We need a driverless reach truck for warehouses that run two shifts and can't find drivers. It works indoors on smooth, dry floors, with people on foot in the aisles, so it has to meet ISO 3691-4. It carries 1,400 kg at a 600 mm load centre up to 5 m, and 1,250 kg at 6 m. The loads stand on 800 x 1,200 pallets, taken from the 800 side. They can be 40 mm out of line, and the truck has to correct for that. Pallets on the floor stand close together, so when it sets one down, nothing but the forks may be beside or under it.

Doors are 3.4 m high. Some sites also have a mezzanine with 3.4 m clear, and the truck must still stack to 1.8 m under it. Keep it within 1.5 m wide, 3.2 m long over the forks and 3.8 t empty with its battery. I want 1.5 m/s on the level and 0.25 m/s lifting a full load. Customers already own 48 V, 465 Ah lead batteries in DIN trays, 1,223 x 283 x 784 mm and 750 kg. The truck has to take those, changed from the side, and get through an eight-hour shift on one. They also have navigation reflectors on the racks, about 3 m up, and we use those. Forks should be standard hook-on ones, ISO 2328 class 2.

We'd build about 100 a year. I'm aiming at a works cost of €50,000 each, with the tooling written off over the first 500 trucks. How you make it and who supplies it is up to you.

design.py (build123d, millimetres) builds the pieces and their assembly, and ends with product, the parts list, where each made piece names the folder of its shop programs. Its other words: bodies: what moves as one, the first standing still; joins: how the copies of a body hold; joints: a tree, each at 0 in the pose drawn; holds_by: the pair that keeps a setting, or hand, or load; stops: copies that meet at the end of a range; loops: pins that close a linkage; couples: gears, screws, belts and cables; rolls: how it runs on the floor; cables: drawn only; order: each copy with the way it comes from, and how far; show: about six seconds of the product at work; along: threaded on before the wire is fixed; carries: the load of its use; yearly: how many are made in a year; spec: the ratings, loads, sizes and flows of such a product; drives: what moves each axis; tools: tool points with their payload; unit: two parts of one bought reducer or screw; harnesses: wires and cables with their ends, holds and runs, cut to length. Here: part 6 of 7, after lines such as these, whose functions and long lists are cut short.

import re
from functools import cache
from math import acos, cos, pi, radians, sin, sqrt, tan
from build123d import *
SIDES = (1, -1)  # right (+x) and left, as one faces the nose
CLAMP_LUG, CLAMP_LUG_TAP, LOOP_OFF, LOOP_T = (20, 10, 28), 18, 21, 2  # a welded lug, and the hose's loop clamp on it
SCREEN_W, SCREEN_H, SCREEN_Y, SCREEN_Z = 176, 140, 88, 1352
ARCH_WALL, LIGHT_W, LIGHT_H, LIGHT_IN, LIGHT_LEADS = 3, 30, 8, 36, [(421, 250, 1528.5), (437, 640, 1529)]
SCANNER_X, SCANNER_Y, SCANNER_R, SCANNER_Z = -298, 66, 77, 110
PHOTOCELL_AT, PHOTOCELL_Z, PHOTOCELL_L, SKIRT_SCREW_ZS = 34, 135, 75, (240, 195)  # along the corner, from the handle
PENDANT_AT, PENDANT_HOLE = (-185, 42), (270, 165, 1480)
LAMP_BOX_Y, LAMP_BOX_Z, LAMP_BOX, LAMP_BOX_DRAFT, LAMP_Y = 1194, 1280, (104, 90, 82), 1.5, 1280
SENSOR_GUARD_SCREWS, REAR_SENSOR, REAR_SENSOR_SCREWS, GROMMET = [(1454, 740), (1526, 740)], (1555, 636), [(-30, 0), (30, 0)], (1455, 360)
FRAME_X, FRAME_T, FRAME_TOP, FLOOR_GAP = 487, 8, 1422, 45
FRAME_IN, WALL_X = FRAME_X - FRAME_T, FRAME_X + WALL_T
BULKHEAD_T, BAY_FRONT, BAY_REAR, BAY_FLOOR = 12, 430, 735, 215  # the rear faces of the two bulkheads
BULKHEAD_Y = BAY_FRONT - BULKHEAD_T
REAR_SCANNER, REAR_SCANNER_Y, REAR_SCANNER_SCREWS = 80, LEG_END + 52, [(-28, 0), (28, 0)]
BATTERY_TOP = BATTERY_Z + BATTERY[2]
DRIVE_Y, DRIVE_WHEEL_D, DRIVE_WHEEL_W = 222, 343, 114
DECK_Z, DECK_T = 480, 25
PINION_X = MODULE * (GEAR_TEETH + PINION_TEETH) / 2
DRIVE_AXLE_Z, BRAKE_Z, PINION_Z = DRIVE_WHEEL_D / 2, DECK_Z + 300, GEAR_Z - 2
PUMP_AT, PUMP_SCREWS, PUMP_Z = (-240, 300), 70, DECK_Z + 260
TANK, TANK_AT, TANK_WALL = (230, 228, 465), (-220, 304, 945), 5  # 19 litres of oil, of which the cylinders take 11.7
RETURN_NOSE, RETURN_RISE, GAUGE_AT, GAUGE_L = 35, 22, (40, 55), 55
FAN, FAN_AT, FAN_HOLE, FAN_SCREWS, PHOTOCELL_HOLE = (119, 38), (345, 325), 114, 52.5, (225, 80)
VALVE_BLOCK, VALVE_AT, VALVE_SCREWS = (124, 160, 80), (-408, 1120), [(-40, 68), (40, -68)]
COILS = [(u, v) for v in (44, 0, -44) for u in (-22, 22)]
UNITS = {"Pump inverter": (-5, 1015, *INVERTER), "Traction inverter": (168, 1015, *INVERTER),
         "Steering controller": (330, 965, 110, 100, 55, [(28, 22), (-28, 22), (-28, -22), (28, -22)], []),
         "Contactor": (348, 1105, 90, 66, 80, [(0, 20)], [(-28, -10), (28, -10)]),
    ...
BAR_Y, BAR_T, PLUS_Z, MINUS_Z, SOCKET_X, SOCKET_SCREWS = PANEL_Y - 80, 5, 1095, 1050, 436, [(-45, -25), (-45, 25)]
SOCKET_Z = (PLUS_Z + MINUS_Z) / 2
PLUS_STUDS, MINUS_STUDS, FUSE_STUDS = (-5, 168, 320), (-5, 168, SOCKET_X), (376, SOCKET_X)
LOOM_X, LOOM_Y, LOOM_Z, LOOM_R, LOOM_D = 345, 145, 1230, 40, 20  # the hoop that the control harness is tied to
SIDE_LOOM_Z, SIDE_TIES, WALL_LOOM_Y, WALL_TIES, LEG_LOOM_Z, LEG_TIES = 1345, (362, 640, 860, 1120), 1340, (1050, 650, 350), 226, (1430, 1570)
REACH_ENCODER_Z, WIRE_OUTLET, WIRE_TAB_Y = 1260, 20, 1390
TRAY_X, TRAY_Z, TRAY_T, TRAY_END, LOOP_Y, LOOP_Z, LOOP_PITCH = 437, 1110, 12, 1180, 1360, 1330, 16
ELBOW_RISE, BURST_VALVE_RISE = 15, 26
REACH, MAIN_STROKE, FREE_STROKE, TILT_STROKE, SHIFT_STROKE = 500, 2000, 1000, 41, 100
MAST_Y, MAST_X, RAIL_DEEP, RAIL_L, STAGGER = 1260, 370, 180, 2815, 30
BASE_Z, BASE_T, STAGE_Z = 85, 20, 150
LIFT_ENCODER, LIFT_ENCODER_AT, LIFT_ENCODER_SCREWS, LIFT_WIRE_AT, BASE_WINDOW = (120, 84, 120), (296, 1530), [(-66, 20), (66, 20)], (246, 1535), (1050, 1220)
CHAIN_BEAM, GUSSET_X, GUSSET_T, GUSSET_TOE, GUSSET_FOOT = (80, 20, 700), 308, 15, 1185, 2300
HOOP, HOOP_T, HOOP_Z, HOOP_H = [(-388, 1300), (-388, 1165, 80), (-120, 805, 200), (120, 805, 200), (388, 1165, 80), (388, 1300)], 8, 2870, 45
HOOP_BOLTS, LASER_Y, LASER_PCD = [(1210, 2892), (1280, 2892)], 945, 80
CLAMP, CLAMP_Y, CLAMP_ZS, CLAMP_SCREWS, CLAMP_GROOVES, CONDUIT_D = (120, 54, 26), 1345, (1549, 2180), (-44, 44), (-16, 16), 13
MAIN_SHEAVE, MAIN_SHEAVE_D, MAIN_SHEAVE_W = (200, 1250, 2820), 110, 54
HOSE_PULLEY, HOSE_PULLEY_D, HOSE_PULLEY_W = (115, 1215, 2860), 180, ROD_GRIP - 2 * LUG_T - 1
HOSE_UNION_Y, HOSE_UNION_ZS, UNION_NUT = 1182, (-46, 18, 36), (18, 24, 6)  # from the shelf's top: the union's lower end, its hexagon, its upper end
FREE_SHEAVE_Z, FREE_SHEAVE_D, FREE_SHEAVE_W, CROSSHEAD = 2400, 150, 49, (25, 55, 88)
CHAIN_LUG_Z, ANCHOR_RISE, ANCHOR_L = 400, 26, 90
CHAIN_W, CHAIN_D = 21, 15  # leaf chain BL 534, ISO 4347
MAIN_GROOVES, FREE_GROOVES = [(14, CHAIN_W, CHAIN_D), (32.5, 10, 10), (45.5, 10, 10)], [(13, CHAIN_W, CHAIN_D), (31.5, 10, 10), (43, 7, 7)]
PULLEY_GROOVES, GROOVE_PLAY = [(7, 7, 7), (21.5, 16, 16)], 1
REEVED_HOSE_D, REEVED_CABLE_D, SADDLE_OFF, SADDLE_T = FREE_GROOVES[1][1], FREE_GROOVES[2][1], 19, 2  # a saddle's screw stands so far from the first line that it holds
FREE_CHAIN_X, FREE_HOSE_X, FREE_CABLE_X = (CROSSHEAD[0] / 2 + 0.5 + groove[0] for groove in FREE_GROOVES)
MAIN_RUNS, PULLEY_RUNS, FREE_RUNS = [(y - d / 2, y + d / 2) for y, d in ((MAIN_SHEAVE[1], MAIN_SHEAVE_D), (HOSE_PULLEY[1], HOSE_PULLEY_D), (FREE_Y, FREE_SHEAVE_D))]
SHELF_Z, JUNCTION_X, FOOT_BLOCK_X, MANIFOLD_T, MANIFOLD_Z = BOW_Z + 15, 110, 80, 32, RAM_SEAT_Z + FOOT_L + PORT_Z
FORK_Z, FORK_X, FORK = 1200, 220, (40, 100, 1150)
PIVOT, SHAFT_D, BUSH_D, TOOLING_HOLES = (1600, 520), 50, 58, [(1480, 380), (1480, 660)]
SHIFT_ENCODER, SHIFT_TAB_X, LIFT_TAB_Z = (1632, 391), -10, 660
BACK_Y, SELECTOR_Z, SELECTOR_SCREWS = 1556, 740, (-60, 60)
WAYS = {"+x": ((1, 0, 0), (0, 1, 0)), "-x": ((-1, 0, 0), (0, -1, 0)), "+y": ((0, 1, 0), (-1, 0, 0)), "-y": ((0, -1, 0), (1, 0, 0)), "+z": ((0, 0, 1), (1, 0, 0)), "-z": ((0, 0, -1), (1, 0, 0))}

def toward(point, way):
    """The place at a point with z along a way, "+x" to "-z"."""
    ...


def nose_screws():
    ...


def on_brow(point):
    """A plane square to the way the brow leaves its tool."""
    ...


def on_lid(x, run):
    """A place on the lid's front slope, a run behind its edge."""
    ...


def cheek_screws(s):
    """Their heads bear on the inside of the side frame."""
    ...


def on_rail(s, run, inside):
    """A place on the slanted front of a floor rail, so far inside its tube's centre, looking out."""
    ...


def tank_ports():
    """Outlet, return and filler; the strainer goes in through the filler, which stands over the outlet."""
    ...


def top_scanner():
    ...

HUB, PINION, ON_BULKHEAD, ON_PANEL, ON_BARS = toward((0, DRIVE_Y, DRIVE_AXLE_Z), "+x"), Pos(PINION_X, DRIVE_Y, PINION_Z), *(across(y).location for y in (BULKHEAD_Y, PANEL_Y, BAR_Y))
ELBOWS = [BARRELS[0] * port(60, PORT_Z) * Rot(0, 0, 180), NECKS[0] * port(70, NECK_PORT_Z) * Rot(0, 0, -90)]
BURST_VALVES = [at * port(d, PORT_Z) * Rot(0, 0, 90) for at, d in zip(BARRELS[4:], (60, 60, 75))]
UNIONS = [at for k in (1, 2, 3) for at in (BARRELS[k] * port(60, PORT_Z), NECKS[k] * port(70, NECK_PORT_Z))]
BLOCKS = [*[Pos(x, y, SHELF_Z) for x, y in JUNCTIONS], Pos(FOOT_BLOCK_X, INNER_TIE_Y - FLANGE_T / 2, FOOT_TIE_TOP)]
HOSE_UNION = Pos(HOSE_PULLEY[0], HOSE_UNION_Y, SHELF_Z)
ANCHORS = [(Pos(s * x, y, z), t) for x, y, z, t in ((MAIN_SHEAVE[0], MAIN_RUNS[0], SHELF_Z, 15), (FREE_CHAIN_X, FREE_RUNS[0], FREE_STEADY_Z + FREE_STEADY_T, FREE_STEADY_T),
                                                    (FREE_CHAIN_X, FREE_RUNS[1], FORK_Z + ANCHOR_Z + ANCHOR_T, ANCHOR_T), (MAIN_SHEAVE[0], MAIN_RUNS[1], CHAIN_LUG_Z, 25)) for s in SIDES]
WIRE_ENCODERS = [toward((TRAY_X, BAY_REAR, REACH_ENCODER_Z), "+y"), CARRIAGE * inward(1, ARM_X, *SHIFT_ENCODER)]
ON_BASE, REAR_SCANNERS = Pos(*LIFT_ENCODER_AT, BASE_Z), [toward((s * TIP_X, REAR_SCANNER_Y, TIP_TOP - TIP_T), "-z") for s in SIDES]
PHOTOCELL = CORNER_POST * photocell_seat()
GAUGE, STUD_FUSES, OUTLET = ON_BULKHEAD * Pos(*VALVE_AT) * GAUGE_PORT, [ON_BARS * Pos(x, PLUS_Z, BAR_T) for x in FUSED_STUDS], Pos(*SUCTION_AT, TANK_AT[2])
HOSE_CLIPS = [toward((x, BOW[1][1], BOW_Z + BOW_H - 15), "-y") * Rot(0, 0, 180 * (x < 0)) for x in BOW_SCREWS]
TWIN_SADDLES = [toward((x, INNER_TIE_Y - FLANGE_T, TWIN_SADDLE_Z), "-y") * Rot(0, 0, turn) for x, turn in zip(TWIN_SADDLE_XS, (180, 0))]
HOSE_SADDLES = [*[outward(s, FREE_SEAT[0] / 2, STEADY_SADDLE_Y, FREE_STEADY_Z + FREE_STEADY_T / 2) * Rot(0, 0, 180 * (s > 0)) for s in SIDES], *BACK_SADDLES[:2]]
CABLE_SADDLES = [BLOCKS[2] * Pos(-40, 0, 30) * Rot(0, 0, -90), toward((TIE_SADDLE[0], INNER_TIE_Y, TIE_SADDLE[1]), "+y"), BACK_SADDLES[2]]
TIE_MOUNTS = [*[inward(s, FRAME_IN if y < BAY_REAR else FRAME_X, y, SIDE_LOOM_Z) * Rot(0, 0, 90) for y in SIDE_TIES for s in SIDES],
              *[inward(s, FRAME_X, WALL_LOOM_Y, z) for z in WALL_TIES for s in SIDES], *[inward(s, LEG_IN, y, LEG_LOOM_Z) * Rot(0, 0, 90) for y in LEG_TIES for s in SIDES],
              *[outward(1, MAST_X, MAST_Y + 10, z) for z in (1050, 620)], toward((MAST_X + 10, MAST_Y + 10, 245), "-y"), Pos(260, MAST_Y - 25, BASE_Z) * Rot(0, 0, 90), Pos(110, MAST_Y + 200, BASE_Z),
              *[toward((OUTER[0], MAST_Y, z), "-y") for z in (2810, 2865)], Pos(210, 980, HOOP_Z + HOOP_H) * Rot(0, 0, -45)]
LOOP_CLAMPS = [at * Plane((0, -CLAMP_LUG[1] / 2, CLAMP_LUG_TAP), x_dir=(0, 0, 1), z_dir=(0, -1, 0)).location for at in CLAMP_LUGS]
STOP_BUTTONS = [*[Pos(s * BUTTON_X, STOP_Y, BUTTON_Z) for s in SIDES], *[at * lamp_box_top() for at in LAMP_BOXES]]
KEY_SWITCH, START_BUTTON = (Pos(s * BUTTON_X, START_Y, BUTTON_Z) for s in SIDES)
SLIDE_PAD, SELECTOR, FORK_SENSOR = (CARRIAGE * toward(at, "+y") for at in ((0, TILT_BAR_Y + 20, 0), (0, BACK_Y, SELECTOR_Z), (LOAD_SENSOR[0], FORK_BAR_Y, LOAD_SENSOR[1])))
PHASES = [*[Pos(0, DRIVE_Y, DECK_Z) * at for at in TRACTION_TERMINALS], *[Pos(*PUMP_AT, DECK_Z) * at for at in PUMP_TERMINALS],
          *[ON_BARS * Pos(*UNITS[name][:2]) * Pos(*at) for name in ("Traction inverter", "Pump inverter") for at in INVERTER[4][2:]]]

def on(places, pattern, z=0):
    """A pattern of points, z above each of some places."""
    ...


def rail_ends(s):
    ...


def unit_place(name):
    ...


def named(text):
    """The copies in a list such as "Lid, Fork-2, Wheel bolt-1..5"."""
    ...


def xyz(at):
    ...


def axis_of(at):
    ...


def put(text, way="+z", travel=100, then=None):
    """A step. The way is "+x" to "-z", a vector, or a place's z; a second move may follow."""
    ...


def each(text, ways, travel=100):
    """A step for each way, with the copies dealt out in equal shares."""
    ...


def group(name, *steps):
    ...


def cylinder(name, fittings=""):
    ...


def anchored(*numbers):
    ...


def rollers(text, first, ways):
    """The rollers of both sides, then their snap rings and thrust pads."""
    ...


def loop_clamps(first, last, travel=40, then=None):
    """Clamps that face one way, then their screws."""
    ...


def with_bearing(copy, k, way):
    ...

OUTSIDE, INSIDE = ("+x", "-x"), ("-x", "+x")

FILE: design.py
WHEEL_STEPS = [step for k, (out, back) in enumerate((OUTSIDE, INSIDE), 1) for step in (
    group(f"load wheel {k}", put(f"Load wheel-{k}"), put(f"Bearing outer ring-{2 * k - 1}, Bearing inner ring-{2 * k - 1}", back), put(f"Bearing spacer-{k}", out),
          put(f"Bearing outer ring-{2 * k}, Bearing inner ring-{2 * k}", out), *each(f"Wheel spacer-{2 * k - 1}..{2 * k}", (back, out))),
    put(f"@load wheel {k}", "-z", 250), put(f"Load axle-{k}", out, 200), put(f"Axle screw-{k}", back))]
DRIVE_STEPS = [
    group("drive unit", put("Gearbox case, Gearbox input, Gearbox layshaft, Gearbox hub"), put("Drive wheel", "+x", 200), put("Wheel bolt-1..5", "+x"), put("Steering gear"),
          put("Slewing inner ring, Slewing outer ring"), put("Gear bolt-1..8")),
    put("@drive unit", "-z", 450), put("Ring screw-1..4"), put("Traction stator, Traction rotor", "+z", 150), put("Ring bolt-1..8", "+z", 425), put("Phase screw-1..3"), put("Brake"), put("Brake screw-1..3"), put("Motor encoder"), put("Encoder screw-1..2"),
    group("steering drive", put("Steering motor, Steering output"), put("Pinion key", "+x")), put("@steering drive", "+z", 150), put("Steering screw-1..4", "+z", 40),
    put("Steering pinion", "-z"), put("Pinion washer", "-z"), put("Pinion screw", "-z")]
SUPPLY_STEPS = [
    put("Pump motor"), put("Pump motor screw-1..4", "+z", 300), put("Phase screw-4..6", "-y"), put("Gear pump", "+z", 50), put("Pump screw-1..2", "+z", 160, (0, -400, 0)), put("Valve block", "-y", 60), *each("Valve screw-1..2", ("-y", "-y")),
    put("Pressure sensor, Suction hose"), put("Hose clamp-1..2"), put("Fan frame, Fan rotor"), put("Fan screw-1..4"),
    group("tank", put("Tank"), group("strainer", put("Strainer"), put("Strainer gasket", "-z")), put("@strainer", "+z", 560), put("Strainer nut", "-z"), put("Tank bush, Filler bush"),
          put("Tank fitting, Filler cap", "+z", 450)),
    put("@tank", "+z", 600), put("Tank strap", "+z", 600), *each("Strap screw-1..2", ("+z", "+y")),
    put("Battery socket", "+y", 110), put("Socket screw-1..2", "+y"),
    group("panel", put("Electrical panel"), put("Inverter-1..2, Steering controller, Contactor, Converter, Fuse box, Horn, Navigation controller, Safety controller, Radio, Standoff-1..6", "-y"),
          put("Unit screw-1..24, Valve board", "-y"), put("Board screw-1..6", "-y")),
    put("@panel", "+z", 560), put("Panel screw-1..5, Plus bar, Minus bar, Main fuse", "-y"), put("Stud fuse-1..2", "-y"), put("Bar screw-1..8, Phase screw-7..12", "-y"),
    put("Safety scanner, Scanner window", "+z", 150), put("Scanner screw-1..2", "-z"), put("Wire encoder", "+y"), put("Encoder screw-3..4", "+y"),
    *loop_clamps(7, 8, 20, (0, -450, 0)), *loop_clamps(9, 10), *loop_clamps(11, 11), *loop_clamps(12, 12),
    cylinder("reach", "Elbow-1..2"), put("@reach cylinder", "+y", 1250), put("Base pin", "-x", 120), put("Pin clip", "+z", 30)]
CARRIAGE_STEPS = [
    put("Anchor plate"), put("Tilt base lug-1..2", "-z"), *each("Carriage side-1..2", OUTSIDE), put("Carriage back", "+y"), put("Lift tab", "+x"), *each("Short stud-1..4", OUTSIDE), *each("Pivot bush-1..2", OUTSIDE),
    cylinder("right tilt", "Union-1..2"), put("@right tilt cylinder", "-z"), cylinder("left tilt", "Union-3..4"), put("@left tilt cylinder", "-z"), *each("Base pin-2..3", OUTSIDE, 120), put("Pin clip-2..3", "+z", 30),
    *rollers("Mast roller-9..12", 9, OUTSIDE),
    group("tilt frame", put("Tilt bar"), put("Right tilt arm, Left tilt arm, Tilt rod lug-1..4", "-y"), put("Slide pad", "+y"), put("Pad screw-1..4", "+y"),
          put("Wire encoder-2", "-x"), put("Encoder screw-5..6", "-x"), cylinder("shift", "Union-5..6"), put("@shift cylinder", "-y"), put("Shift screw", "-x")),
    put("@tilt frame", "+y", 200), *each("Rod pin-2..3", INSIDE, 65), put("Pin clip-5..6", "+z", 30),
    group("fork frame", put("Right hanger"), put("Fork bar-1..2", "+y"), put("Left hanger, Shift tab", "-y"), put("Keeper", "+z", 50), *each("Pivot bush-3..4", OUTSIDE), put("Grease nipple-1..2")),
    put("@fork frame", "+z", 20, (0, 150, 0)), put("Pivot shaft", "+x", 650), put("Float sleeve", "+x"), put("Sleeve screw", "+x"),
    group("sensor post", put("Post hub"), put("Sensor post", "+y")), put("@sensor post", "+x"), put("Shaft screw-1..3"),
    put("Selector valve, Load sensor", "+y"), put("Selector screw-1..2", "+y"), put("Load sensor screw-1..2", "-y", 30), *anchored(5, 6),
    put("Hose saddle-3..4, Cable saddle-3", "-y"), put("Saddle screw-6..8", "-y")]
MAST_STEPS = [
    put("Outer tie"), put("Rail flange, Rail flange-3", "+y"), put("Deck tie, Chain beam", "-y"), put("Bow shelf, Deck arm-1..2, Clamp lug-1..6", "-y"), put("Bow gusset-1..2", "-z"),
    *each("Outer web-1..2", OUTSIDE), put("Rail flange-2, Rail flange-4", "+y"), put("Mast bow", "-y", 300),
    *each("Foot pad, Hoop lug, Loop bracket, Foot pad-2, Hoop lug-2, Loop bracket-2", OUTSIDE), put("Ram seat-1..2, Ram steady-1..2", "+y"), put("Wire tab", "+x"),
    *each("Stud block-1..2", INSIDE), *each("Long stud-1..2", INSIDE), *rollers("Mast roller-1..2", 1, INSIDE),
    *anchored(1, 2), group("hose anchor", put("Bulkhead union"), put("Union nut", "-z")), put("@hose anchor"), put("Union nut-2", "-z"), put("Junction box, Hose block"), put("Block screw-5..8"),
    *each("Lift manifold-1..2", OUTSIDE), *each("Block screw-1..4", OUTSIDE), *loop_clamps(1, 6),
    group("middle mast", put("Middle tie"), put("Middle flange, Middle flange-3", "+y"), put("Middle tie-2..3", "-y"), put("Middle web-1..2", "+y"), put("Middle flange-2, Middle flange-4", "+y"),
          *each("Stud block-3..4", OUTSIDE), *each("Stud block-5..6", INSIDE), *each("Long stud-3..4", OUTSIDE), *each("Mid stud-1..2", INSIDE),
          *rollers("Mast roller-3..4", 3, OUTSIDE), *rollers("Mast roller-5..6", 5, INSIDE)),
    put("@middle mast", "-z", 3000),
    group("inner mast", put("Foot tie"), *each("Rail flange-5, Rail flange-7", OUTSIDE), put("Inner tie-1..3, Chain lug-1..2", "-y"), put("Inner web-1..2, Free lift seat, Free lift steady", "+y"),
          put("Seat rib, Rail flange-6, Rail flange-8", "+y"), *each("Stud block-7..8", OUTSIDE), *each("Mid stud-3..4", OUTSIDE), *rollers("Mast roller-7..8", 7, OUTSIDE),
          cylinder("free lift"), put("@free lift cylinder", "+z", 2500),
          put("Free lift foot screw", "-z"), put("Burst valve-3", "-y", 20, (0, 0, 200)), put("Breather-3", "-y"), put("Hose block-2"), put("Cable saddle"), put("Block screw-9..10"), *anchored(3, 4, 7, 8),
          put("Twin saddle-1..2", "-y"), put("Saddle screw-1..2", "-y"), put("Cable saddle-2", "+x", 40, (0, 200, 0)), put("Saddle screw-5", "+y"), *each("Hose saddle-1..2", OUTSIDE), *each("Saddle screw-3..4", OUTSIDE)),
    put("@inner mast", "-z", 3000), group("carriage", *CARRIAGE_STEPS), put("@carriage", "+z", 1800), *each("Top stop-1..2", INSIDE), *each("Top stop screw-1..4", INSIDE), put("Crosshead stud"),
    group("crosshead", put("Crosshead"),
          *[step for k, (out, back) in enumerate((OUTSIDE, INSIDE), 1) for step in (
              group(f"free sheave {k}", *with_bearing(f"Free sheave-{k}", k + 2, back), put(f"Free spacer-{k}", out)), put(f"@free sheave {k}", out))],
          put("Free sheave pin", "-x", 130), put("Sheave clip-3", "-y", 40), *each("Sheave guard-1..2", OUTSIDE), put("Guard screw-1..2")),
    put("@crosshead", "+z", 700), cylinder("right ram"), put("@right ram cylinder", "+z", 2300), cylinder("left ram"), put("@left ram cylinder", "+z", 2300), put("Ram foot screw-1..2", "-z"),
    *each("Burst valve, Breather, Burst valve-2, Breather-2", OUTSIDE),
    group("head", put("Head plate"), put("Sheave cheek-1..4, Pulley cheek-1..2", "-z"),
          *[step for k, (out, back) in enumerate((OUTSIDE, INSIDE), 1) for step in (
              group(f"main sheave {k}", *with_bearing(f"Main sheave-{k}", k, out), put(f"Main spacer-{k}", back)), put(f"@main sheave {k}", "-z"))],
          *each("Main sheave pin-1..2", INSIDE), *each("Sheave clip-1..2", ("-y", "+y"), 40), put("Hose pulley", "-z", 200), put("Rod pin-4", "-x"), put("Pin clip-7", "+z", 30)),
    put("@head", "+z", 250), put("Head bolt-1..4, Ram head screw-1..2"),
    *each("Cable clamp-1..4", OUTSIDE), *each("Clamp washer-1..8", OUTSIDE), *each("Clamp screw-1..8", OUTSIDE), put("Tie mount-19..20", "+x"), put("Hose clip-1..4, Tie mount-24..25", "-y"), put("Clip screw-1..4", "-y"),
    group("hoop", put("Sensor hoop"), put("Laser plate"), put("Scanner cheek-1..2", "-z"), put("Navigation laser, Tie mount-26"), put("Laser screw-1..3", "-z"), put("Top scanner", "-z", 200),
          *each("Top scanner screw-1..4", OUTSIDE)),
    put("@hoop", "-y", 200), *each("Hoop washer-1..2", OUTSIDE), *each("Hoop pivot bolt-1..2", OUTSIDE), *each("Hoop bolt-1..2", OUTSIDE)]
WALL_STEPS = [
    *[step for k, (hand, out, back) in enumerate((("Right", *OUTSIDE), ("Left", *INSIDE)), 1) for step in (
        group(f"wall {k}", put(f"{hand} wall"), put(f"Shoulder-{3 * k - 2}..{3 * k}, Short shoulder-{k}", back), put(f"Shoulder screw-{7 * k - 6}..{7 * k}, Side lamp-{k}", out),
              put(f"Lamp screw-{2 * k - 1}..{2 * k}, Tie mount-{k + 4}, Tie mount-{k + 6}", back)),
        put(f"@wall {k}", out, 250), put(f"Wall screw-{8 * k - 7}..{8 * k}", out),
        group(f"rear scanner {k}", put(f"Tip guard-{k}"), put(f"Rear scanner-{k}", "+y"), put(f"Rear scanner screw-{2 * k - 1}..{2 * k}")), put(f"@rear scanner {k}", "+y"))],
    put("Tip screw-1..8", "+y"), put("Grommet", "+x"), *[put(f"Tie mount-{k}", at, 30, (0, 0, 1000)) for k, at in enumerate(TIE_MOUNTS[:4], 1)],
    *[put(f"Tie mount-{k}", at, 40, (0, 500, 0)) for k, at in enumerate(TIE_MOUNTS[8:18], 9)]]
REACH_STEPS = [
    group("reach carriage", put("Reach base"), put("Reach side-1..2, Reach rod lug-1..2"), *each("Short stud-5..8", OUTSIDE), *rollers("Reach roller-1..4", 13, OUTSIDE),
          put("Buffer-1..2, Lift encoder, Tie mount-22..23"), put("Encoder screw-7..8", "+z", 150), group("mast", *MAST_STEPS), put("@mast", "+z", 500),
          *each("Foot shim-1..2, Thin shim-1..4", ["+y"] * 3, 250), *each("Foot washer-1..8", OUTSIDE), *each("Foot bolt-1..8", OUTSIDE), put("Tie mount-21", "-y")),
    put("@reach carriage", "+y", 950), put("Rod pin", "-x"), put("Pin clip-4", "+z", 30)]
COVER_STEPS = [
    put("Sliding deck"), put("Deck screw-1..8"),
    *[step for k, out in enumerate(OUTSIDE, 1) for step in (
        group(f"lamp box {k}", put(f"Lamp box-{k}"), put(f"Stop button-{k + 2}, Stop button head-{k + 2}", STOP_BUTTONS[k + 1]), put(f"Button nut-{k + 2}", STOP_BUTTONS[k + 1] * Rot(180, 0, 0), 30)),
        put(f"@lamp box {k}", out), put(f"Lamp box screw-{2 * k - 1}..{2 * k}", out))],
    group("rear sensor", put("Sensor guard"), put("Rear sensor", "-x"), put("Rear sensor screw-1..2", "+x")), put("@rear sensor", "+x"), put("Sensor guard screw-1..2", "+x"),
    *[group(f"cheek {k}", put(f"{hand} cheek"), *each(f"Cheek insert-{4 * k - 3}..{4 * k}", cheek_screws(s), 25)) for k, (hand, s) in enumerate((("Right", 1), ("Left", -1)), 1)],
    *each("@cheek 1, @cheek 2", OUTSIDE), *each("Cheek screw-1..8", cheek_screws(1) + cheek_screws(-1), 25), *each("Reflector-1..2", OUTSIDE),
    put("Battery tray, Battery cells", "+x", 1300), put("Battery bar-1..2"), put("Battery bar screw-1..4"), put("Battery plug", "+x"),
    group("hood", put("Brow"), put("Lid"), *each("Right arch, Left arch", OUTSIDE), *each("Right arch tail, Left arch tail", OUTSIDE), put("Bezel, Pendant grommet", on_brow((0, 0, 0)).location), put("Display", "+y", 20),
          put("Hood latch, Lock barrel", "-y"),
          put("Right light band, Left light band", (0, -1, 1)), put("Right tail light, Left tail light, Key switch, Start button, Pendant"),
          put("Stop button, Stop button head"), put("Stop button-2, Stop button head-2"), put("Button nut-1..2, Button nut-5..6", "-z")),
    put("@hood", (0, -1, 1), 400), put("Hood washer-1..4"), put("Hood screw-1..4"), put("Latch pawl", "+y", 20, (0, 0, -200)), put("Pawl nut", "+y", 20, (0, 0, -200)),
    group("nose", put("Nose cover"), *each("Right handle, Left handle", nose_screws())), put("@nose", "-y", 200),
    *each("Nose washer, Handle washer-1..2, Nose washer-2, Handle washer-3..4", nose_screws()), *each("Nose screw, Handle screw-1..2, Nose screw-2, Handle screw-3..4", nose_screws()),
    *[step for k, (hand, s) in enumerate((("Right", 1), ("Left", -1)), 1) for step in (
        group(f"rail {k}", put(f"{hand} rail bar"), put(f"Rail tube-{k}", "-z"), *each(f"Rail plug-{2 * k - 1}..{2 * k}", rail_ends(s))), put(f"@rail {k}", (s, 0, 0)),
        put(f"Rail screw-{4 * k - 3}..{4 * k - 2}", on_rail(s, 0, 0)), put(f"Rail screw-{4 * k - 1}..{4 * k}", (s, 0, 0)), put(f"Rail strip-{k}"), put(f"Strip screw-{3 * k - 2}..{3 * k}", (s, 0, 0)))],
    put("Tube screw-1..6, Leg screw-1..2"), *each("Fork-1..2", OUTSIDE, 220), put("Fork lock-1..2"), put("Fork stop-1..4", "+y")]


# ================================================================ chains and what is reeved with them
UP, DOWN, AFT, FORE, RIGHT, LEFT = (list(WAYS[way][0]) for way in ("+z", "-z", "+y", "-y", "+x", "-x"))
SELECTOR_PORT_Y, SELECTOR_PORT_Z = BACK_Y + 20, FORK_Z + SELECTOR_Z - 30


def over(body, x, runs, z):
    """Up the front run of a sheave, over it and down the rear run."""
    y, r = sum(runs) / 2, (runs[1] - runs[0]) / 2
    return [[body, xyz((x, y - r * cos(a), z + r * sin(a))), xyz((0, sin(a), cos(a)))] for a in (k * pi / 4 for k in range(5))]


def over_main(x):
    return over("middle mast", x, MAIN_RUNS, MAIN_SHEAVE[2])


def over_pulley(x):
    return over("middle mast", x, PULLEY_RUNS, HOSE_PULLEY[2])


def over_free(x):
    return over("crosshead", x, FREE_RUNS, FREE_SHEAVE_Z)


def from_the_bow(s, run, rise):
    return [["outer mast", [s * (JUNCTION_X + 48), MAIN_RUNS[0] - 17, SHELF_Z + rise], [s, 0, 0]], ["outer mast", [run, MAIN_RUNS[0] - 17, SHELF_Z + 35], UP],
            ["outer mast", [run, MAIN_RUNS[0] - 10, SHELF_Z + 90], UP], *over_main(run)]


def saddled(at, d, k=0):
    """The middle of a saddle's line k."""
    return xyz(at * Pos(SADDLE_OFF + k * d, 0, SADDLE_T + d / 2))


def u_turn(body, first, last, drop):
    """Down from the first point by a drop, round half a circle, and up to the last."""
    a, b = (Vector(x, y, first[2] - drop) for x, y, _ in (first, last))
    low = (a + b) / 2 - Vector(0, 0, (b - a).length / 2)
    return [[body, first, DOWN], [body, xyz(a), DOWN], [body, xyz(low), xyz((b - a).normalized())], [body, xyz(b), UP], [body, last, UP]]


def round_the_foot_tie(k):
    return u_turn("inner mast", *(saddled(at, REEVED_HOSE_D, k) for at in TWIN_SADDLES), 20)


def over_the_hose_block():
    x, y, z = saddled(CABLE_SADDLES[0], REEVED_CABLE_D)
    r = CABLE_RUN - x
    return [["inner mast", [x + r, y, z + r], DOWN], ["inner mast", [x, y, z], LEFT], ["inner mast", [x - r, y, z + r], UP]]


def to_the_selector(d, on_mast, x, on_carriage, port_x, drop):
    held = Vector(saddled(on_mast, d))
    return [*[["inner mast", xyz(held - Vector(0, 0, below)), UP] for below in (80, 0)], *over_free(x),
            *u_turn("carriage", saddled(on_carriage, d), [port_x, SELECTOR_PORT_Y, SELECTOR_PORT_Z], drop)]


CHAIN_ENDS = [xyz(at * Pos(0, 0, ANCHOR_RISE + 30)) for at, _ in ANCHORS]
FAR, NEAR = (MAIN_SHEAVE[0] + MAIN_GROOVES[0][0] - groove[0] for groove in MAIN_GROOVES[1:])
HOSE_RUN, CABLE_RUN = HOSE_PULLEY[0], HOSE_PULLEY[0] + PULLEY_GROOVES[0][0] - PULLEY_GROOVES[1][0]
REACH_WIRE, SHIFT_WIRE = (xyz(at * Pos(0, WIRE_OUTLET, 58)) for at in WIRE_ENCODERS)
CABLES = [
    # Leaf chains BL 534, 9.5 kN each against 49 kN at break; they are drawn round
    *[{"d": CHAIN_D, "finish": "blackened steel", "through": through} for k, s in enumerate(SIDES) for through in (
        [["outer mast", CHAIN_ENDS[k], UP], *over_main(s * MAIN_SHEAVE[0]), ["inner mast", CHAIN_ENDS[k + 6], DOWN]],
        [["inner mast", CHAIN_ENDS[k + 2], UP], *over_free(s * FREE_CHAIN_X), ["carriage", CHAIN_ENDS[k + 4], DOWN]])],
    # The encoders' draw wires
    {"d": 1, "finish": "steel", "through": [["chassis", REACH_WIRE, AFT], ["outer mast", [TRAY_X, WIRE_TAB_Y, REACH_WIRE[2]], AFT]]},
    {"d": 1, "finish": "steel", "through": [["outer mast", [*LIFT_WIRE_AT, BASE_Z + LIFT_ENCODER[2]], UP], ["carriage", [*LIFT_WIRE_AT, FORK_Z + LIFT_TAB_Z], UP]]},
    {"d": 1, "finish": "steel", "through": [["tilt frame", SHIFT_WIRE, LEFT], ["forks", [SHIFT_TAB_X, *SHIFT_WIRE[1:]], LEFT]]},
    # Two hoses and a cable to the selector valve, and the free lift's hose; they run over the sheaves and the pulley, and are drawn without their end fittings and elbows
    {"d": REEVED_HOSE_D, "finish": "black rubber", "through": from_the_bow(-1, -NEAR, 22) + round_the_foot_tie(0) + to_the_selector(REEVED_HOSE_D, HOSE_SADDLES[1], -FREE_HOSE_X, HOSE_SADDLES[3], 20, 20)},
    {"d": REEVED_HOSE_D, "finish": "black rubber", "through": from_the_bow(-1, -FAR, 8) + round_the_foot_tie(1) + to_the_selector(REEVED_HOSE_D, HOSE_SADDLES[0], FREE_HOSE_X, HOSE_SADDLES[2], -30, 35)},
    {"d": REEVED_CABLE_D, "finish": "black rubber", "through": [["outer mast", xyz(BLOCKS[0] * Pos(40, -13, 30)), UP], *over_pulley(CABLE_RUN), *over_the_hose_block(),
                                                                *to_the_selector(REEVED_CABLE_D, CABLE_SADDLES[1], FREE_CABLE_X, CABLE_SADDLES[2], -5, 55)]},
    {"d": 16, "finish": "black rubber", "through": [["outer mast", xyz(HOSE_UNION * Pos(0, 0, HOSE_UNION_ZS[2])), UP], *over_pulley(HOSE_RUN),
                                                    ["inner mast", xyz(BLOCKS[2] * Pos(HOSE_RUN - FOOT_BLOCK_X, -22, 30)), DOWN]]}]


# ================================================================ harnesses and hoses
def end(copy, by, at, out=None):
    """At a point with a way out, or at a place whose z looks out."""
    return {"on": named(copy)[0], "by": by, "at": xyz(at), "out": out or axis_of(at)}


def socket(unit, k, by):
    copy = {"Traction inverter": "Inverter", "Pump inverter": "Inverter-2"}.get(unit, unit)
    return {**end(copy, by, unit_place(unit) * Pos(*UNITS[unit][5][k], UNITS[unit][4] + 6)), "row": RIGHT, "keyed": "by coding ribs"}


def tied(copy, at, along):
    return {"tie": named(copy)[0], "at": xyz(at), "along": along}


def mounted(k, d):
    at = TIE_MOUNTS[k - 1]
    return tied(f"Tie mount-{k}", at * Pos(0, 0, 5 + d / 2), axis_of(at * Rot(90, 0, 0)))


def clamped(k):
    at = LOOP_CLAMPS[k - 1]
    return {"by": f"Lift hose clamp-{k}" if k <= 6 else f"Reach hose clamp-{k - 6}", "at": xyz(at * Pos(LOOP_OFF, 0, LOOP_T / 2)), "along": axis_of(at * Rot(90, 0, 0))}


def run_of(name, after, first, *way, last):
    """One run from end a to end b, by holds and leading points, with its cut lengths."""
    holds, lengths = {}, iter(LENGTHS[name])
    run = ["a", next(lengths)]
    for item in way:
        if isinstance(item, dict):
            holds[f"h{len(holds) + 1}"] = item
            run += [f"h{len(holds)}", next(lengths)]
        else:
            run.append(xyz(item))
    return {"name": name, "after": named(after)[0], "ends": {"a": first, "b": last}, "holds": holds, "runs": [[*run, "b"]]}


def cable(name, after, kind, d, *way):
    return {**run_of(name, after, *way[:-1], last=way[-1]), "cables": [{"kind": kind, "d": d, "from": "a", "to": "b"}]}


def lead(name, after, size, amps, *way):
    return {**run_of(name, after, *way[:-1], last=way[-1]), "wires": [[name, "a.1", "b.1", size, amps]]}


def ring(k, out):
    return {**end(("Traction stator", "Pump motor", "Inverter", "Inverter-2")[k // 3], "ring M8", PHASES[k], out), "row": axis_of(PHASES[k])}


def fitting(copy, at, out):
    return end(copy, "fitting", at, out)


def reach_loop(s, x, d):
    """A rolling loop from the tray to the mast."""
    return tied(f"Chain tray-{1 + (s < 0)}", (s * x, LOOP_Y - REACH / 2 - 10, TRAY_Z + d / 2), AFT), (s * x, LOOP_Y - 60, TRAY_Z + d), (s * x, LOOP_Y + 20, TRAY_Z + d + 3), \
        (s * x, LOOP_Y + 20 + (LOOP_Z - TRAY_Z) / 2, (LOOP_Z + TRAY_Z + d) / 2), tied(f"Loop bracket-{1 + (s < 0)}", (s * x, LOOP_Y, LOOP_Z + d / 2), AFT)


def up_the_mast(s, k):
    """From the loop through groove k of the two clamps, and over to a clip on the bow."""
    x, y, first = s * (MAST_X + CONDUIT_D / 2), CLAMP_Y + CLAMP_GROOVES[k], 2 * (s < 0)
    clip_k = k if s > 0 else 3 - k
    at = HOSE_CLIPS[clip_k] * Pos(17, 0, CONDUIT_D / 2)
    return (*reach_loop(s, TRAY_X + LOOP_PITCH * (1 - k), CONDUIT_D), (s * (425 - 15 * k), y - 45, 1410), *({"by": f"Cable clamp-{first + n}", "at": [x, y, z], "along": UP} for n, z in enumerate(CLAMP_ZS, 1)),
            (x + 6 * s, 1255, 2310 + 35 * k), (s * (GUSSET_X + GUSSET_T), 1195, 2360 + 25 * k), (at.position.X + 30 * s, 1150, 2420), {"by": f"Hose clip-{clip_k + 1}", "at": xyz(at), "along": UP})


LENGTHS = {  # free lengths from hold to hold
    "Traction U": [255], "Traction V": [300], "Traction W": [355], "Pump U": [415], "Pump V": [395], "Pump W": [390], "B+": [325], "B-": [250], "Motor encoder": [255], "Steering motor": [305],
    "Steering encoder": [250], "Laser": [1365, 655, 285, 650, 475, 335, 55, 360, 126], "Mast": [1295, 660, 275, 650, 605, 290], "Top scanner": [455],
    "Reach carriage": [490, 350, 815, 645, 365, 432, 377, 220, 310, 115, 135], "Load sensor": [345], "Shift encoder": [325], "Pressure": [310], "Return": [325], "Reach out": [355, 332, 555],
    "Reach in": [305, 422, 375, 255, 330], "Lift": [705, 660, 660], "Lift link": [418, 240, 240, 418], "Carriage A": [705, 655, 285, 650, 475, 230], "Carriage B": [700, 660, 275, 650, 605, 310],
    "Main lift 1": [320], "Main lift 2": [320], "Free lift": [295], "Free lift feed": [370, 490, 490, 480], "Right tilt back": [560],
    "Right tilt forward": [525], "Left tilt back": [560], "Left tilt forward": [525], "Shift right": [380], "Shift left": [368], "Radio": [450], "Display": [255], "Pendant": [410, 325, 470],
    "Control": [180, 120, 265, 250, 250, 125, 250, 270, 260, 340, 455, 135, 230, 250, 220, 230, 255, 230, 245, 260, 175, 330, 225, 260, 280, 235, 210, 240, 250, 280, 400, 365, 125, 335, 300,
                160, 130, 160, 135, 180, 155, 300, 380, 315, 270, 205, 315, 315, 270, 205, 310, 230, 225, 230, 225, 270, 145, 270, 420, 190, 190, 190, 190, 415, 715,
                235, 235, 210, 260, 355, 305, 160, 660, 195, 290, 265, 245, 260, 245, 430, 215, 205, 420, 415, 310, 310, 190, 190, 145, 145, 135, 135]}
# Hoses of 10, 13 and 16 across are SAE 100R18, 210 bar, with bores of 6, 8 and 10; the return hose has a bore of 16
HOSE, SENSOR_CABLE, WIRED = "black thermoplastic hydraulic hose", "4x0.34 screened robot cable", "Scanner screw-2"
VALVE_BOTTOM, MAST_ON = VALVE_AT[1] - VALVE_BLOCK[1] / 2, "Sliding deck"
HARNESSES = [
    *[lead(f"Traction {phase}", WIRED, "70 mm2 flex black", 115, ring(k, RIGHT), (110 + 35 * k, 345 + 20 * k, 790 - 15 * k), ring(k + 6, DOWN)) for k, phase in enumerate("UVW")],
    *[lead(f"Pump {phase}", WIRED, "70 mm2 flex black", 110, ring(k + 3, UP), (-180 + 15 * k, 190, 850 - 20 * k), (-90 + 15 * k, 300 - 15 * k, 855), ring(k + 9, DOWN)) for k, phase in enumerate("UVW")],
    *[lead(pole, "Battery plug", "95 mm2 flex black", 165, end("Battery plug", "lead", (SOCKET_X + 104, BAY_FRONT + 16, SOCKET_Z + 17 * s), RIGHT), (595 + 8 * s, 520, SOCKET_Z + 17 * s),
           end("Battery cells", "lead", (580, BAY_FRONT + 195 + 25 * s, BATTERY_TOP - 62), UP)) for pole, s in (("B+", 1), ("B-", -1))],

    cable("Motor encoder", WIRED, SENSOR_CABLE, 5, end("Motor encoder", "M8 4", (-12, DRIVE_Y, BRAKE_Z + 89), UP), (55, 235, 990), socket("Traction inverter", 0, "Micro-Fit 4")),
    cable("Steering motor", WIRED, "3x2.5 cable", 9, end("Steering motor", "lead", (PINION_X + 18, DRIVE_Y - 10, DECK_Z + 280), UP), (320, 240, 900), socket("Steering controller", 3, "Mega-Fit 4")),
    cable("Steering encoder", WIRED, SENSOR_CABLE, 5, end("Steering motor", "M8 4", (PINION_X - 5, DRIVE_Y + 15, DECK_Z + 280), UP), (270, 270, 920), socket("Steering controller", 2, "Micro-Fit 4")),
    cable("Laser", MAST_ON, "hybrid chain cable light grey", CONDUIT_D, socket("Navigation controller", 7, "M12 8"), (250, 200, 1350), (440, 300, 1200), (451, BULKHEAD_Y, 1175), (453, 600, 1150), *up_the_mast(1, 0),
          mounted(24, CONDUIT_D), mounted(25, CONDUIT_D), (325, 1180, 2940), (290, 1075, 2930), mounted(26, CONDUIT_D),
          end("Navigation laser", "M12 8", (58, LASER_Y, HOOP_Z + HOOP_H + 25), RIGHT)),
    cable("Mast", MAST_ON, "hybrid chain cable light grey", CONDUIT_D, socket("Navigation controller", 3, "M12 12"), (250, 220, 1295), (428, 310, 1180), (438, 600, 1150), *up_the_mast(1, 1),
          (65, 1160, 2660), end("Junction box", "M12 12", BLOCKS[0] * Pos(-25, 12, 30), UP)),
    cable("Top scanner", MAST_ON, SENSOR_CABLE, 5, end("Junction box", "M12 4", BLOCKS[0] * Pos(22, 8, 30), UP), (60, 1130, 2750),
          end("Top scanner", "M12 4", top_scanner() * toward((0, 52, 0), "+y"))),
    cable("Shift encoder", MAST_ON, SENSOR_CABLE, 5, end("Selector valve", "M8 4", SELECTOR * Pos(-100, 0, 40)), (110, 1670, FORK_Z + 660), end("Wire encoder-2", "M8 4", WIRE_ENCODERS[1] * toward((-6, 29, 40), "+y"))),
    cable("Load sensor", MAST_ON, SENSOR_CABLE, 5, end("Selector valve", "M12 4", SELECTOR * toward((-128, 0, 20), "-x")), (290, 1720, 2020), end("Load sensor", "M12 4", FORK_SENSOR * toward((0, 75, 40), "+y"))),
    cable("Pressure", WIRED, HOSE, 18, fitting("Gear pump", (PUMP_AT[0] - 44, PUMP_AT[1], PUMP_Z + 60), LEFT), fitting("Valve block", (-375, 378, VALVE_BOTTOM), DOWN)),
    cable("Return", WIRED, HOSE, 24, fitting("Valve block", (-415, 380, VALVE_BOTTOM + VALVE_BLOCK[1]), UP), (-385, 372, 1390),
          fitting("Tank fitting", Pos(*TANK_AT) * tank_ports()[1] * Pos(-RETURN_NOSE, 0, RETURN_RISE), LEFT)),
    cable("Reach out", "Pin clip", HOSE, 10, fitting("Valve block", (-410, 360, VALVE_BOTTOM), DOWN), clamped(7), clamped(8), (-320, 424, 175), fitting("Elbow", ELBOWS[0] * Pos(20, 0, ELBOW_RISE), LEFT)),
    cable("Reach in", "Pin clip", HOSE, 10, fitting("Valve block", (-440, 360, VALVE_BOTTOM), DOWN), clamped(9), clamped(10), (-365, 424, 160), clamped(11), clamped(12),
          fitting("Elbow-2", ELBOWS[1] * Pos(20, 0, ELBOW_RISE), FORE)),
    cable("Lift", MAST_ON, HOSE, 16, fitting("Valve block", (LOOP_PITCH - TRAY_X, BULKHEAD_Y, 1100), AFT), *reach_loop(-1, TRAY_X - LOOP_PITCH, 16), (-416, 1305, 1328), (-400, 1275, 1260), fitting("Lift manifold-2", (-385, 1330, MANIFOLD_Z + 25), UP)),
    cable("Lift link", "Loop screw-3", HOSE, 16, fitting("Lift manifold-2", (-385, 1312, MANIFOLD_Z - 25), DOWN), (-382, 1254, 520), *map(clamped, (1, 2, 3)), (382, 1252, 520),
          fitting("Lift manifold", (385, 1312, MANIFOLD_Z - 25), DOWN)),
    cable("Free lift feed", "Loop screw-6", HOSE, 16, fitting("Lift manifold", (390, 1312, MANIFOLD_Z + 25), UP), (392, 1278, 940), (382, 1254, 1030), *map(clamped, (4, 5, 6)), (240, 1215, 2265),
          fitting("Bulkhead union", HOSE_UNION * Pos(0, 0, HOSE_UNION_ZS[0]), DOWN)),
    *[cable(f"Carriage {name}", MAST_ON, HOSE, CONDUIT_D, fitting("Valve block", (LOOP_PITCH * (k - 1) - TRAY_X, BULKHEAD_Y, 1075 + 55 * k), AFT), *up_the_mast(-1, k), (-200 + 150 * k, 1165, 2610 + 30 * k),
            fitting("Hose block", (70 * k - 22 - JUNCTION_X, MAIN_RUNS[0], SHELF_Z + 30 - 15 * k), RIGHT if k else UP)) for k, name in enumerate("AB")],
    *[cable(f"Main lift {k}", MAST_ON, HOSE, 13, fitting(f"Lift manifold-{k}", (388 * s, 1362, MANIFOLD_Z + 25), UP), (390 * s, 1420, MANIFOLD_Z + 150),
            fitting(f"Burst valve-{k}", BURST_VALVES[k - 1] * Pos(20, 0, BURST_VALVE_RISE), UP)) for k, s in enumerate(SIDES, 1)],
    cable("Free lift", MAST_ON, HOSE, 13, fitting("Hose block-2", BLOCKS[2] * Pos(16, 0, 30), UP), (48, 1355, 730), fitting("Burst valve-3", BURST_VALVES[2] * Pos(20, 0, BURST_VALVE_RISE), UP)),
    *[cable(name, MAST_ON, HOSE, 10, fitting("Selector valve", (x, SELECTOR_PORT_Y, SELECTOR_PORT_Z), DOWN), (x, 1555, FORK_Z + PIVOT[1]), fitting(f"Union-{k + 1}", UNIONS[k] * Pos(0, 0, 20), UP))
      for k, (name, x) in enumerate((("Right tilt back", 82), ("Right tilt forward", 108), ("Left tilt back", -82), ("Left tilt forward", -108), ("Shift right", -58), ("Shift left", 58)))],
    cable("Radio", WIRED, "Cat6 cable", 5.5, socket("Navigation controller", 6, "RJ45"), (190, 230, 1410), socket("Radio", 0, "RJ45")),
    cable("Display", WIRED, "8x0.25 cable", 6, socket("Navigation controller", 5, "M12 8"), (-60, 240, 1290), end("Display", "M12 8", (-20, SCREEN_Y + 36, SCREEN_Z), AFT)),
    cable("Pendant", "Hood screw", "4x0.25 cable", 5, {**socket("Navigation controller", 4, "Micro-Fit 4"), "fitted_in_place": True}, (20, 200, 1300), tied("Loom rod", (205, LOOM_Y, LOOM_Z + LOOM_D / 2 + 3), RIGHT),
          (272, 205, 1420), {"by": "Pendant grommet-1", "at": xyz(PENDANT_HOLE), "along": xyz(on_brow(PENDANT_HOLE).z_dir)}, (215, 135, 1505),
          end("Pendant", "lead", on_lid(*PENDANT_AT) * toward((70, 0, 8), "+x"))),
]


def stud_ring(copy, x, z, out):
    return {**end(copy, "ring M8", ON_BARS * Pos(x, z, BAR_T), out), "row": FORE}


def terminals(copy, at, poles):
    return {**end(copy, f"JST XH {poles}", at * toward((0, 0, -28), "-z")), "row": AFT}


def wires(size, amps, *links):
    """Links such as "NET from.1 to.2 red"."""
    return [[net, first, last, f"{size} {colour}", amps] for net, first, last, colour in map(str.split, links)]


def branches(name, *lines):
    """Runs from the first stop of a line to each of the others; leading points follow the stop that they lead to."""
    runs = []
    for first, *stops in lines:
        for stop in stops:
            if isinstance(stop, str):
                runs.append([first, LENGTHS[name][len(runs)], stop])
            else:
                runs[-1].insert(-1, xyz(stop))
    return [{"via": run, "cover": "braid"} for run in runs]


TRAY_TIE, *THIN_LOOP, COMB_TIE = reach_loop(1, TRAY_X - LOOP_PITCH, 10)
HARNESSES.append({
    "name": "Reach carriage", "after": named(MAST_ON)[0],
    "ends": {"nav": socket("Navigation controller", 2, "M12 4"), "safety": socket("Safety controller", 15, "M12 8"),
             **{name: end("Lift encoder", by, ON_BASE * toward((-LIFT_ENCODER[0] / 2, y, 25), "-x")) for name, by, y in (("encoder", "M12 4", -20), ("height", "M12 8", 10))}},
    "holds": {"fork": {"at": [410, 300, 1165], "along": AFT}, "tray": TRAY_TIE, "comb": COMB_TIE, **{f"m{k}": mounted(k, 10) for k in range(19, 24)}},
    "runs": branches("Reach carriage", ("nav", "fork", (250, 205, 1250)), ("safety", "fork", (330, 215, 1280)), ("fork", "tray", (424, 420, 1158), (423, 600, 1145)), ("tray", "comb", *THIN_LOOP),
                     ("comb", "m19", (400, 1285, 1300)), ("m19", "m20"), ("m20", "m21", (380, 1262, 505)), ("m21", "m22"), ("m22", "m23", (170, 1275, 96)), ("m23", "encoder", "height")),
    "cables": [{"kind": SENSOR_CABLE, "d": 5, "from": "nav", "to": "encoder"}, {"kind": "8x0.14 screened robot cable", "d": 5, "from": "safety", "to": "height"}]})


# Supply rails
#   B+ 48 V, battery through the 350 A plug and the 250 A fuse: 165 A without end, 350 A peak. Behind the contactor, by the plus bar: both inverters, and the steering inverter.
#     The two thin feeds, to the fuse box and to the steering inverter, each have a 16 A fuse on their stud.
#     Phases: traction 115 A at its 5 kW; pump 185 A at its 8 kW for 20 s in a minute, which heats like 110 A without end.
#   KEY 48 V, 10 A, from the relay in the fuse box, which the key switch closes: the converter and the inverters' logic.
#   +24V, 16 A, from the converter: valve board (4 A), safety controller (5 A), navigation controller (4 A) and fan (0.5 A), each fused at 8 A.
#   +24VS, from the valve board's fuse through two contacts in series in the safety controller: all six valve coils.
#   +24VL, 0.9 A, through a 2 A fuse of its own on the valve board: the six lamps, on AWG24 leads.
# Traction and pump motors: their inverters, by Traction U, V, W and Pump U, V, W. Motor encoder: the traction inverter. Steering motor and its encoder: the steering controller.
# The fan blows air from under the drive deck up past the inverters; it leaves over the bulkhead, by the battery's openings.
# Safety controller: brake, contactor coil, horn, the start button, the front and both rear scanners, rear sensor, and four stop buttons of two channels.
#   A stop takes the torque off all three inverters by two wires each (STO_A, STO_B), and drops the contactor, the brake and +24VS; the valves spring shut.
#   It allows no new start until the contactor's mirror contact (EDM) has closed.
#   The second channels of the motor, steering, reach and lift encoders reach it by leads of their own. It compares them with the first channels on the bus,
#   and by them switches the scanners' fields, stops an overspeed, and holds the truck to a creep with the mast raised or reached out.
#   By the pressure sensor it stops the lift at an overload, and lowering when a chain goes slack.
# Valve board: six coils (lift, lower, reach out and in, carriage A and B) and the lamps. Navigation controller: reach and lift encoders, laser, display, pendant, radio,
#   and by the Mast cable and the junction box the top scanner, the selector valve, the load sensor, which also measures tilt, and the side shift's encoder,
#   by which it centres the load before it reaches in.
BUS = ("nav", "board", "pump", "traction", "steer_bus", "safety")
SAFETY_PLUGS = {"safety": "Mini-Fit 4", "outputs": "Mini-Fit 8", "torque": "Mini-Fit 6", "stops": "Micro-Fit 2x8", "contacts": "Mini-Fit 2", "starts": "Micro-Fit 2", "beam": "M8 4", "pressure": "M12 4",
                "front": "M12 8", "speed": "M12 8", "angle": "M12 8", "stroke": "M12 8", "left": "M12 8", "rear": "M12 5", "right": "M12 8"}
HARNESSES.append({
    "name": "Control", "after": "Tie mount-18",
    "ends": {**{name: end(f"Stud fuse-{k + 1}", "spade 6.3", STUD_FUSES[k] * Pos(0, 40, 14)) for k, name in enumerate(("battery", "switched"))},
             **{f"minus{k}": stud_ring(f"Bar screw-{k + 5}", x, MINUS_Z, DOWN) for k, x in enumerate(MINUS_STUDS[:2], 1)},
             "fuses": {**socket("Fuse box", 0, "pluggable 5.08 6"), "amps": 16}, "conv_in": socket("Converter", 0, "pluggable 5.08 2"), "conv_out": socket("Converter", 1, "pluggable 5.08 8"),
             "steer": socket("Steering controller", 0, "Mega-Fit 2"), "steer_bus": socket("Steering controller", 1, "Mini-Fit 6"),
             "traction": socket("Traction inverter", 1, "Mini-Fit 6"), "pump": socket("Pump inverter", 1, "Mini-Fit 6"), "coil": socket("Contactor", 0, "Mini-Fit 4"), "horn": socket("Horn", 0, "Mini-Fit 2"),
             "nav": socket("Navigation controller", 0, "Mini-Fit 4"), "nav_reach": socket("Navigation controller", 1, "M8 4"),
             **{name: socket("Safety controller", k, by) for k, (name, by) in enumerate(SAFETY_PLUGS.items())},
             "motor_encoder": end("Motor encoder", "M12 8", (12, DRIVE_Y - 8, BRAKE_Z + 89), UP), "steering_encoder": end("Steering motor", "M12 8", (PINION_X - 14, DRIVE_Y - 16, DECK_Z + 280), UP),
             "reach_encoder": {**end("Wire encoder", "M12 8", WIRE_ENCODERS[0] * Pos(0, -18, 58)), "exit": RIGHT},
             **{f"{hand}_scanner": {**end(f"Rear scanner-{k + 1}", "M12 8", REAR_SCANNERS[k] * Pos(-s * REAR_SCANNER / 2, -15, 12), [-s, 0, 0]), "exit": [0, -0.8, 0.6]}
                for k, (hand, s) in enumerate((("right", 1), ("left", -1)))},
             **{name: {"board": "Valve board-1", "ref": ref, "keyed": "by coding ribs"} for name, ref in (("board", "J1"), ("coils", "J2"), ("lamps", "J3"), ("enable", "J5"))},
             "gauge": end("Pressure sensor", "M12 4", GAUGE * Pos(0, 0, GAUGE_L)), "photocell": end("Photocell", "lead", PHOTOCELL * Pos(0, 0, PHOTOCELL_L)),
             "fan": {**end("Fan frame", "Mini-Fit 2", (FAN_AT[0], FAN_AT[1] - FAN[0] / 2, DECK_Z + FAN[1] / 2), FORE), "row": RIGHT},
             **{f"valve{k}": {**end("Valve block", "Deutsch 2", at), "keyed": "by numbered sleeves"} for k, at in enumerate(on(ON_BULKHEAD * Pos(*VALVE_AT), COILS, VALVE_BLOCK[2] + 50), 1)},
             "brake": end("Brake", "Deutsch 2", (12, DRIVE_Y - 90, BRAKE_Z + 37), RIGHT), "scanner": end("Safety scanner", "M12 8", (SCANNER_X - 50, SCANNER_Y + 83, SCANNER_Z + 140), AFT),
             "rear_sensor": end("Rear sensor", "M12 5", (535, REAR_SENSOR[0] - 50, REAR_SENSOR[1]), FORE), "reach": end("Wire encoder", "M8 4", WIRE_ENCODERS[0] * Pos(0, 0, 58)),
             **{f"stop{k}": terminals(f"Stop button-{k}", at, 4) for k, at in enumerate(STOP_BUTTONS, 1)}, "key": terminals("Key switch", KEY_SWITCH, 2), "start": terminals("Start button", START_BUTTON, 2),
             **{f"lamp{3 * k + n}": {**end(copy, "JST PH 2", (s * x, y, z), out), "row": AFT} for k, (hand, s) in enumerate((("Right", 1), ("Left", -1)))
                for n, (copy, (x, y, z), out) in enumerate(((f"{hand} light band", LIGHT_LEADS[0], DOWN), (f"{hand} tail light", LIGHT_LEADS[1], DOWN),
                                                            (f"Side lamp-{k + 1}", (WALL_X, LAMP_Y, LAMP_BOX_Z), [-s, 0, 0])), 1)}},
    "holds": {**{f"t{k}": tied("Loom rod", (x, LOOM_Y + (LOOM_D + d) / 2, LOOM_Z), RIGHT) for k, (x, d) in enumerate(((-270, 16), (-95, 16), (20, 18), (140, 18), (270, 18)), 1)},
              **{f"{hand}{k}": tied("Loom rod", (s * LOOM_X, LOOM_Y + LOOM_D / 2 + 4, z), UP) for hand, s, zs in (("r", 1, (1100, 900, 600)), ("l", -1, (1150, 860, 570))) for k, z in enumerate(zs, 1)},
              **{f"m{k}": mounted(k, d) for k, d in enumerate((15, 10, 14, 9, 14, 8, 10, 8, 9, 6, 9, *[6] * 7), 1)}},
    "runs": branches("Control", ("t2", "t1", "t3", "coils", "nav", "nav_reach"), ("t3", "t4", "board", "lamps", "conv_out", "pump", "minus1", (-5, 270, 960)),
                     ("t4", "t5", "conv_in", "switched", "safety", "outputs", "stops", "front", "left", "starts"), ("t5", "r1", "m1", "fuses", "horn", "battery", "coil"),
                     ("r1", "r2", "steer", "steer_bus", "traction", "minus2", (170, 280, 965)), ("r2", "brake"), ("t1", "l1", "m2"), ("l1", "l2", *(f"valve{k}" for k in range(1, 7))), ("l2", "l3"),
                     ("l3", "scanner", (-372, 205, DECK_Z - 12)), ("m1", "m3", "lamp1", "key", "stop1"), ("m2", "m4", "lamp4", "start", "stop2"), ("m3", "m5", "lamp2"), ("m4", "m6", "lamp5"),
                     ("m5", "m7", "reach"), ("m6", "m8"), ("m7", "m9", "lamp3", (473, LAMP_Y - 50, 1290), "stop3", (473, LAMP_BOX_Y - 15, 1290), (WALL_X, LAMP_BOX_Y, LAMP_BOX_Z - 20)),
                     ("m8", "lamp6", (-473, LAMP_Y - 50, 1290), "stop4", (-473, LAMP_BOX_Y - 15, 1290), (-WALL_X, LAMP_BOX_Y, LAMP_BOX_Z - 20)), ("m9", "m11"),
                     ("m11", "rear_sensor", (452, 1385, 480), (445, 1445, 385), (FRAME_X, *GROMMET), (535, 1440, 400), (535, 1405, 580)),
                     ("t4", "contacts", "pressure", "torque"), ("t3", "enable"), ("t1", "gauge", (-362, 200, 1290), (-368, 310, 1355)), ("r2", "r3"),
                     ("r3", "fan", "photocell", (*PHOTOCELL_HOLE, DECK_Z), (*PHOTOCELL_HOLE, 200), (265, 80, PHOTOCELL_Z)),
                     ("t5", "beam", "speed", (315, 185, 1290), "angle", (318, 190, 1285), "stroke", (321, 195, 1280), "rear", "right"), ("r2", "motor_encoder", (150, 165, 975), "steering_encoder"), ("m5", "reach_encoder"),
                     *[(f"m{k}", f"m{k + 2}") for k in (8, 10, 11, 12)], *[(f"m{k}", f"m{k + 2}", (s * 450, WALL_LOOM_Y + 15, 265)) for k, s in zip((13, 14), SIDES)],
                     ("m15", "m17"), ("m16", "m18"), ("m17", "right_scanner"), ("m18", "left_scanner")),
    "wires": [*wires("2.5 mm2", 14, "STEER switched.1 steer.1 red", "B- minus2.1 steer.2 black"),
              *wires("2.5 mm2", 10, "B+ battery.1 fuses.1 red"),
              *wires("1.5 mm2", 9, "KEY fuses.2 conv_in.1 orange", "B- minus1.1 conv_in.2 black"),
              *wires("1 mm2", 0.5, *(f"KEY fuses.{k} {unit}.1 orange" for k, unit in enumerate(BUS[2:5], 3)), "+24V conv_out.7 fan.1 red", "GND conv_out.8 fan.2 blue"),
              *wires("1 mm2", 4, "+24VF enable.1 contacts.1 red", "+24VS contacts.2 enable.2 orange"),
              *wires("1 mm2", 5, *(link for k, unit in enumerate(("nav", "board", "safety"), 1) for link in (f"+24V conv_out.{k} {unit}.1 red", f"GND conv_out.{k + 3} {unit}.2 blue"))),
              *wires("0.75 mm2", 2, *(link for k, unit in enumerate(("coil", "brake", "horn"), 1) for link in (f"{unit.upper()} outputs.{k} {unit}.1 violet", f"GND outputs.{k + 3} {unit}.2 blue"))),
              *wires("0.5 mm2", 0.05, "EDM1 outputs.7 coil.3 white", "EDM2 outputs.8 coil.4 white",
                     *(f"STO_{channel}{k} torque.{k + 3 * n} {unit}.{5 + n} brown" for k, unit in enumerate(BUS[2:5], 1) for n, channel in enumerate("AB"))),
              *wires("0.5 mm2", 0.8, *(link for k in range(1, 7) for link in (f"COIL{k} coils.{k} valve{k}.1 grey", f"+24VS coils.{k + 6} valve{k}.2 red"))),
              *wires("AWG24", 0.15, *(link for k in range(1, 7) for link in (f"LAMP_{'RL'[k > 3]} lamps.{k} lamp{k}.1 black", f"+24VL lamps.{k + 6} lamp{k}.2 red"))),
              *wires("AWG22", 0.05, *(f"STOP{k // 4 + 1}_{k % 4 + 1} stops.{k + 1} stop{k // 4 + 1}.{k % 4 + 1} yellow" for k in range(16)),
                     "START1 starts.1 start.1 white", "START2 starts.2 start.2 white", "RELAY fuses.6 key.1 brown", "B- minus2.1 key.2 black")],
    "cables": [*[{"kind": "2x0.34 twisted pair", "d": 3.6, "from": first, "to": last, "cores": [["CANH", "3", "3", "yellow", 0.05], ["CANL", "4", "4", "green", 0.05]]} for first, last in zip(BUS, BUS[1:])],
               *[{"kind": "sensor cable", "d": 5, "from": first, "to": last, "amps": 0.8}
                 for first, last in (("front", "scanner"), ("rear", "rear_sensor"), ("nav_reach", "reach"), ("pressure", "gauge"), ("beam", "photocell"),
                                     ("right", "right_scanner"), ("left", "left_scanner"))],
               *[{"kind": "8x0.14 screened cable", "d": 5, "from": first, "to": last, "amps": 0.1} for first, last in (("speed", "motor_encoder"), ("angle", "steering_encoder"), ("stroke", "reach_encoder"))]]})


# ================================================================ axes
def joint(name, kind, on_body, moves, at, way, travel=None):
    return {"name": name, "type": kind, "on": on_body, "moves": moves, "at": xyz(at), "axis": list(WAYS[way][0]), **({"range": list(travel)} if travel else {})}
